Hello,

We build small feed conveyors for timber yards. We need a taper bore duplex sprocket for the gearmotor shaft. Motors come with shafts of several sizes, and we want one wheel to serve them all. We expect to take 1,500 a year, in batches.

The wheel drives an ISO 606 08B-2 chain: 12.7 mm pitch, 8.51 mm rollers, 7.75 mm between inner plates, strands 13.92 mm apart. The conveyor's existing 45-tooth wheel must turn at one third of motor speed.

The wheel must take the 1008 taper bushes we already stock. These measure 35.2 mm at the big end, with an 8 degree included angle, and are 22.3 mm long. On a 33.7 mm circle each bush has two plain blind half-holes 170 degrees apart and one threaded half-hole 95 degrees from both. Its screws are 1/4 BSW, half an inch long. The shaft key sits between bush and shaft.

The gearmotor shaft has 30 mm of length for the wheel and bush together. The gearbox and guard stand clear of the chain.

Steady torque is up to 40 N·m at 100 rpm, with peaks of 100 N·m when a board jams. The machines stand indoors, in wood dust, and the chain is oiled by brush. A fitter must be able to take the wheel off with a hex key, without a puller. We expect a wheel to outlast its first chain.

We are aiming at 15 euros each, without bush. We understand you have the usual transmission-parts shop, with presses, welding, gear cutting, machining and heat treatment, and that you buy from foundries, forges, sintering firms and platers.

Please let us know what you propose.

Regards,
Purchasing, conveyor division

## Design

**What the chain and the jam ask for**

The conveyor wheel has 45 teeth and must turn at one third of motor speed, so this wheel has 15. Its pitch circle is 12.7 / sin 12° = 61.08 mm. The chain then runs at 15 × 12.7 × 100 / 60,000 = 0.32 m/s, which is slow.

The jam sets the load. A torque of 100 N·m at a radius of 30.5 mm is 3,270 N, or about 1,640 N in each strand if they share equally. They won't share perfectly, so I design for 2,000 N a strand. I put all of it on one tooth, although the wrapped teeth share it in practice.

**Two rows around one bush**

The first question is where the 22.3 mm bush goes.

- Two single wheels, each on its own bush, would be simple stock items. Two bushes end to end take 44.6 mm of shaft.
- One wheel with the bush in a hub behind the teeth would be 20.9 + 22.3 = 43.2 mm long. The shaft gives 30 mm.
- With the bush inside the rows, the screw threads reach a radius of 20.0 mm and the tooth roots lie at 26.2 mm. That leaves 6.2 mm of steel under the teeth, so this layout works.

The two rows measure 20.9 mm over their outer faces, which is 1.4 mm less than the bush. A boss behind the rear row makes up the difference and leaves room for the bush to be drawn in. I make the boss 5.1 mm long, for 26 mm overall. The bush enters from the boss end and sits flush there, with 3.7 mm of empty cone ahead of it.

The price of the boss is an off-centre pull. The chain's centre line lies 4.4 mm in front of the bush's middle, so 4,000 N tilts the wheel with 18 N·m.

**One piece of steel, or plates on a hub**

Two laser-cut tooth plates welded to a hub would save steel. But the chain plates limit anything between the rows to 46.7 mm diameter. Any weld there would have to stay within that, at the bottom of a 6.9 mm groove. Welding heat would also pull the rows out of line. I make the wheel in one piece.

At the tooth's weakest section, 5.0 mm thick and 7.0 mm wide, the pull acts 2.7 mm above it: 6 × 2,000 × 2.7 / (7.0 × 5.0²) = 185 MPa. Ordinary grey iron breaks at about 200 MPa, so a casting in it has no margin. C45 steel yields at about 305 MPa and machines well.

**Teeth that seat the roller**

The seat radius is 4.35 mm for a roller of 4.255 mm radius. This near match spreads the load: the contact pressure is √(286 N/mm × 115,000 MPa × (1/4.255 − 1/4.35) / π) = 230 MPa. Soft C45 bears roughly 550 MPa for long, so a new chain could run on unhardened teeth. A stretched one can't, as the check against the brief shows, so the teeth are induction hardened.

ISO 606 gives duplex wheels a tooth width of 7.05 mm at most. The teeth are 7.0 mm wide, which leaves 0.75 mm of total side play between the inner plates. Above 57.5 mm diameter the sides curve in at R13 to a 4.4 mm tip, which leads the teeth between the plates. The seat ends at about the same diameter, so the roller bears on nearly the full width.

The barrel between the rows is 45.8 mm in diameter and the boss 45 mm. Their corners count too, because a chain pushed hard sideways would touch them. R1.2 corners on a 46.5 mm barrel would rise to 48.9 mm at the tooth sides. With R0.4 on the barrel and R0.8 on the boss, both end at 46.6 mm, under the chain plates' limit.

**Gripping the bush and letting it go**

The bush's two clamping half-holes are plain, so the wheel carries the threads. Each screw turns in the wheel's half thread, pushes on the floor of the bush's hole and drives the bush down the cone. One thread runs from face to face. The other is blind, tapped 17 mm deep for the 12.7 mm screw and drilled to 21 mm to give the tap room.

A flank of 4 degrees locks by friction, so the joint won't fall apart when the screws come out. For removal the wheel has a plain pocket facing the bush's threaded hole, 6.5 mm across and 11 mm deep. A clamping screw moved there bottoms on the pocket floor with 1.7 mm still showing, and further turning parts the cones.

The bore has no keyway, since the key sits between bush and shaft. A notch beside the blind thread would only leave a rib about 1 mm wide at the cone.

**Making 1,500 a year**

The blank is sawn from round bar just over the 65.5 mm tip diameter. About two thirds of it becomes chips. A forging would save at most about 0.4 kg a wheel, or some 600 kg of steel a year, which won't pay for dies.

1. Turn the front face, rims and groove, then the boss and back face. The groove is open to a blade and has R0.4 root corners.
2. Drill, countersink and tap the screw holes, and drill the release pocket, while they are still whole. A drill or tap working in half a hole would be pushed sideways.
3. Bore the cone, which opens the holes into halves. Brush out the burrs.
4. Mill the teeth through both rows in one clamping, on a taper plug with a pin in the release pocket, so the rows are in line. An end mill of up to 8 mm fits the seat, so no special tooth cutter is needed. Barrel and boss lie inside the root circle and stay clear of it.
5. Induction harden and temper the teeth of both rows, and gauge the cone in case the heat has moved it. Then tumble and oil. The chain oil protects the teeth afterwards, so plating isn't worth its cost.

**Fitting it to the conveyor**

The wheel needs no factory assembly. The bush, its screws and the key come from the customer's stock.

The fitter cleans the cones and leaves them dry, drops in the bush, matches the half-holes and starts the screws. The wheel then slides over the shaft and key, boss outward so that the hex key reaches the screws. He lines it up with the conveyor wheel, allowing about 1 mm for the draw of the bush, then tightens, taps the bush and tightens again. Grease in the empty recesses keeps wood dust out.

**Check against the brief**

- **One-third speed:** met, 15 teeth to 45.
- **08B-2 chain:** met on pitch, seat, row spacing and tooth width. The groove's corners end at 45.8 + 2 × 0.4 = 46.6 mm diameter, and the chain plates allow 46.7 mm.
- **Several shaft sizes:** met up to 22 mm with a standard key, and up to 25 mm, the largest bore that 1008 bushes come in, with a lower key, since the 24 and 25 mm bores have shallow keyways; the wheel stays the same. The customer has yet to give the shaft sizes.
- **1008 bush:** the cone and hole pattern follow the sizes given. The fit is to be tested with a stock bush.
- **30 mm along the shaft:** met, 26 mm with the bush flush.
- **40 N·m steady:** met on the teeth in bending, at 655 N a strand: 185 × 655 / 2,000 = 61 MPa, where C45 bears roughly 200 MPa under repeated load. The bush joint is to be tested: its catalogue figure of about 135 N·m leaves a margin of three, but the low end of the friction estimate below leaves less than two.
- **100 N·m peaks:** met on the teeth in bending, at 185 MPa for the higher design pull. A chain stretched 3% sits 0.9 mm higher, and where the tooth is 4.5 mm thick that gives 6 × 2,000 × 3.1 / (7.0 × 4.5²) = 262 MPa, still under the yield of 305 MPa. The bush joint is to be tested: a friction estimate without the key gives only 70 to 95 N·m, and beyond that the screws bear on the sides of their holes. At worst they take 30 N·m, or 30,000 / (2 × 16.85) = 890 N each. Whether the half threads stand that in repeated jams must be worked out before release.
- **Removal with a hex key:** provided for by the release pocket, to be tested on a seated bush.
- **Outlasting the first chain, in wood dust:** to be tested. A stretched chain climbs onto the tooth flanks, where pressure reaches about 1,700 MPa and would hook soft teeth. Even the steady 655 N a strand gives 1,700 × √(655 / 2,000) = 970 MPa, and soft C45 bears only 550 MPa. Induction hardening lifts C45 to roughly 1,100 MPa, which covers the steady load only if the strands share equally: at the design's uneven share, 800 N, it is 1,075 MPa, too close to call. A jam on a stretched chain still goes beyond that, so the wear has to be watched on the first wheels. First, the customer must tell us how often boards jam, so that we can settle whether the teeth need a harder steel or the drive a torque limiter. The chain must be changed at 2 to 3% stretch.
- **1,500 a year:** served by bar stock and general machine tools, in batches.
- **15 euros:** not costed. Bar stock, standard cutters and no plating all serve it, while hardening adds an operation.

There is one thin place. Behind the threads the boss wall is 2.5 mm, and less at the countersinks. Its stress under the tightened bush is still to be calculated, and it needs inspection after the first tightening tests.

design.py (build123d, millimetres) builds the pieces and their assembly, and ends with product, the parts list, where each made piece names the folder of its shop programs. Its other words: bodies: what moves as one, the first standing still; order: each copy with the way it comes from, and how far; part_of: the larger machine; yearly: how many are made in a year; spec: the ratings, loads, sizes and flows of such a product.

FILE: design.py
"""Taper bore duplex sprocket: two rows of 15 teeth for 08B-2 chain and a hub boss, bored for a 1008 taper bush."""
from math import acos, degrees, radians, sin, tan

from build123d import *


# Teeth for 08B-2 duplex roller chain, ISO 606
TEETH = 15
CHAIN_PITCH = 12.7
ROW_PITCH = 13.92  # the rows stand at the transverse pitch of 08B-2, so that both strands seat
CHAIN_PULL = 2000  # newtons in each strand
ROLLER_D = 8.51
TIP_D = 65.5
ROOT_UNDER = 0.15  # the root circle may be 0 to 0.25 under size, never over
SEAT_R = 4.35
SEAT_ANGLE = 128
FLANK_R = 22
TOOTH_W = 7.0  # 7.05 at most for duplex wheels
SIDE_R = 13
SIDE_RELIEF = 1.3
SIDE_START_D = 57.5
TOOTH_STEP = 360 / TEETH
PITCH_D = CHAIN_PITCH / sin(radians(TOOTH_STEP / 2))
ROOT_D = PITCH_D - ROLLER_D - ROOT_UNDER

# Body: about the z axis, with its flat front face up, on z = 0
LENGTH = 26  # over both rows and the boss; the standard bush takes 22.3 of it
BARREL_D = 45.8  # clears the chain plates with its fillets, 46.7 at most by ISO 606
BARREL_FILLET = 0.4
BOSS_D = 45
BOSS_FILLET = 0.8  # room for the tool's nose
EDGE_CHAMFER = 0.4
ROWS_W = ROW_PITCH + TOOTH_W

# Bore for a 1008 taper bush, which enters from the back and sits flush with the boss
BORE_BIG_D = 35.2
BORE_ANGLE = 8
BORE_TAPER = 2 * tan(radians(BORE_ANGLE / 2))
BORE_SMALL_D = BORE_BIG_D - LENGTH * BORE_TAPER

# Half holes for the 1/4 BSW x 1/2 grub screws of a 1008 taper bush; angles count from a tooth gap
SCREW_CIRCLE = 33.7
SCREW_ANGLE = -5
SCREWS_APART = 170  # a taper bush has its clamping holes not quite opposite, and so goes in one way only
SCREW_D = 6.35
SCREW_PITCH = 1.27
TAP_DRILL_D = 5.1
COUNTERSINK_D = 7
BLIND_THREAD_DEPTH = 17
BLIND_DRILL_DEPTH = 21
JACK_D = 6.5
JACK_DEPTH = 11


def polar(radius, angle):
    return Vector(radius, 0).rotate(Axis.Z, angle)


THROUGH_AT = polar(SCREW_CIRCLE / 2, SCREW_ANGLE)
BLIND_AT = polar(SCREW_CIRCLE / 2, SCREW_ANGLE + SCREWS_APART)
JACK_AT = polar(SCREW_CIRCLE / 2, SCREW_ANGLE + SCREWS_APART / 2 + 180)


def flank_ends():
    """Where the flank leaves the roller seat and where it meets the tip circle, in the gap on +x."""
    normal = polar(1, 180 - SEAT_ANGLE / 2)
    foot = Vector(ROOT_D / 2 + SEAT_R, 0) + normal * SEAT_R
    centre = foot + normal * FLANK_R
    swing = acos((centre.length**2 + (TIP_D / 2) ** 2 - FLANK_R**2) / (centre.length * TIP_D))
    return foot, centre.normalized().rotate(Axis.Z, -degrees(swing)) * (TIP_D / 2)


FLANK_FOOT, FLANK_TIP = flank_ends()


def make_sprocket():
    back = Pos(Z=-LENGTH) * Rot(X=180)
    with BuildPart() as sprocket:
        # Turned blank: two rims that narrow to the tip, the barrel between them and the boss behind
        with BuildSketch(mode=Mode.PRIVATE) as rim:
            with BuildLine():
                sides = Polyline((SIDE_START_D / 2, -TOOTH_W), (0, -TOOTH_W), (0, 0), (SIDE_START_D / 2, 0))
                land = Line((TIP_D / 2, -SIDE_RELIEF), (TIP_D / 2, SIDE_RELIEF - TOOTH_W))
                RadiusArc(sides @ 1, land @ 0, SIDE_R)
                RadiusArc(land @ 1, sides @ 0, SIDE_R)
            make_face()
        with BuildSketch(Plane.XZ) as blank:
            with Locations((0, 0), (0, -ROW_PITCH)):
                add(rim.sketch)
            Rectangle(BARREL_D / 2, ROWS_W, align=(Align.MIN, Align.MAX))
            Rectangle(BOSS_D / 2, LENGTH, align=(Align.MIN, Align.MAX))
            fillet(blank.vertices().group_by(Axis.X)[2], BARREL_FILLET)
            fillet(blank.vertices().sort_by_distance((BOSS_D / 2, -ROWS_W))[0], BOSS_FILLET)
            chamfer(blank.vertices().sort_by_distance((BOSS_D / 2, -LENGTH))[0], EDGE_CHAMFER)
        revolve(axis=Axis.Z)

        # Taper bore, chamfered where the bush enters
        with Locations((0, 0, -LENGTH / 2)):
            Cone(BORE_BIG_D / 2, BORE_SMALL_D / 2, LENGTH, mode=Mode.SUBTRACT)
        chamfer(sprocket.faces().sort_by(Axis.Z).first.inner_wires().edges(), EDGE_CHAMFER)

        # Chamfer round the front mouth of the bore
        chamfer(sprocket.faces().sort_by(Axis.Z).last.inner_wires().edges(), EDGE_CHAMFER)

        # Tooth gaps, in line through both rows
        with BuildSketch(mode=Mode.PRIVATE) as gap:
            with BuildLine():
                RadiusArc((ROOT_D / 2, 0), FLANK_FOOT, SEAT_R)
                RadiusArc(FLANK_FOOT, FLANK_TIP, -FLANK_R)
                Polyline(FLANK_TIP, (TIP_D, FLANK_TIP.Y), (TIP_D, 0))
                mirror(about=Plane.XZ)
            make_face()
        with BuildSketch():
            with PolarLocations(0, TEETH):
                add(gap.sketch)
        extrude(amount=-LENGTH, mode=Mode.SUBTRACT)

        # Clamping thread from face to face, countersunk at both
        with Locations(THROUGH_AT), Locations(Pos(), back):
            CounterSinkHole(SCREW_D / 2, COUNTERSINK_D / 2, LENGTH, counter_sink_angle=90)

        # Second clamping thread, blind from the back
        with Locations(Pos(BLIND_AT) * back):
            CounterSinkHole(SCREW_D / 2, COUNTERSINK_D / 2, BLIND_THREAD_DEPTH, counter_sink_angle=90)
            Hole(TAP_DRILL_D / 2, BLIND_DRILL_DEPTH)

        # Release pocket, whose floor takes the thrust of the screw
        with Locations(Pos(JACK_AT) * back):
            CounterSinkHole(JACK_D / 2, COUNTERSINK_D / 2, JACK_DEPTH, counter_sink_angle=90)
    return sprocket.part


CENTRE = Vector(0, 0, FLANK_TIP.X)
STANDING = Pos(CENTRE) * Rot(90, 0, 3 * TOOTH_STEP - 90)

if __name__ == "__main__":
    assembly = Compound(children=[
        STANDING * make_sprocket(),  # Sprocket-1
    ])

product = {
    "name": "Taper bore duplex sprocket",
    "yearly": 1500,
    "part_of": "duplex roller chain drive",
    # Teeth induction hardened: a stretched chain climbs their flanks and would hook soft ones
    "pieces": {"Sprocket": {"folder": "sprocket", "material": "steel C45", "finish": "bright steel"}},
    "bodies": {"wheel": ["Sprocket-1"]},
    "order": [{"put": ["Sprocket-1"]}],
    "spec": {
        "size": [TIP_D, LENGTH, TIP_D],  # the tip circle; over an odd count of teeth it measures up to 0.6 less
        "grams": 250,
        "mates": [["Sprocket-1", "taper hub 1008", [0, LENGTH, CENTRE.Z], [0, 1, 0]]],
        # Each strand's whole pull on the top tooth, though the wrapped teeth share it
        "loads": [{"on": "Sprocket-1", "newtons": CHAIN_PULL, "way": [1, 0, 0], "at": [0, y, CENTRE.Z + PITCH_D / 2]}
                  for y in (TOOTH_W / 2, ROW_PITCH + TOOTH_W / 2)],
    },
}
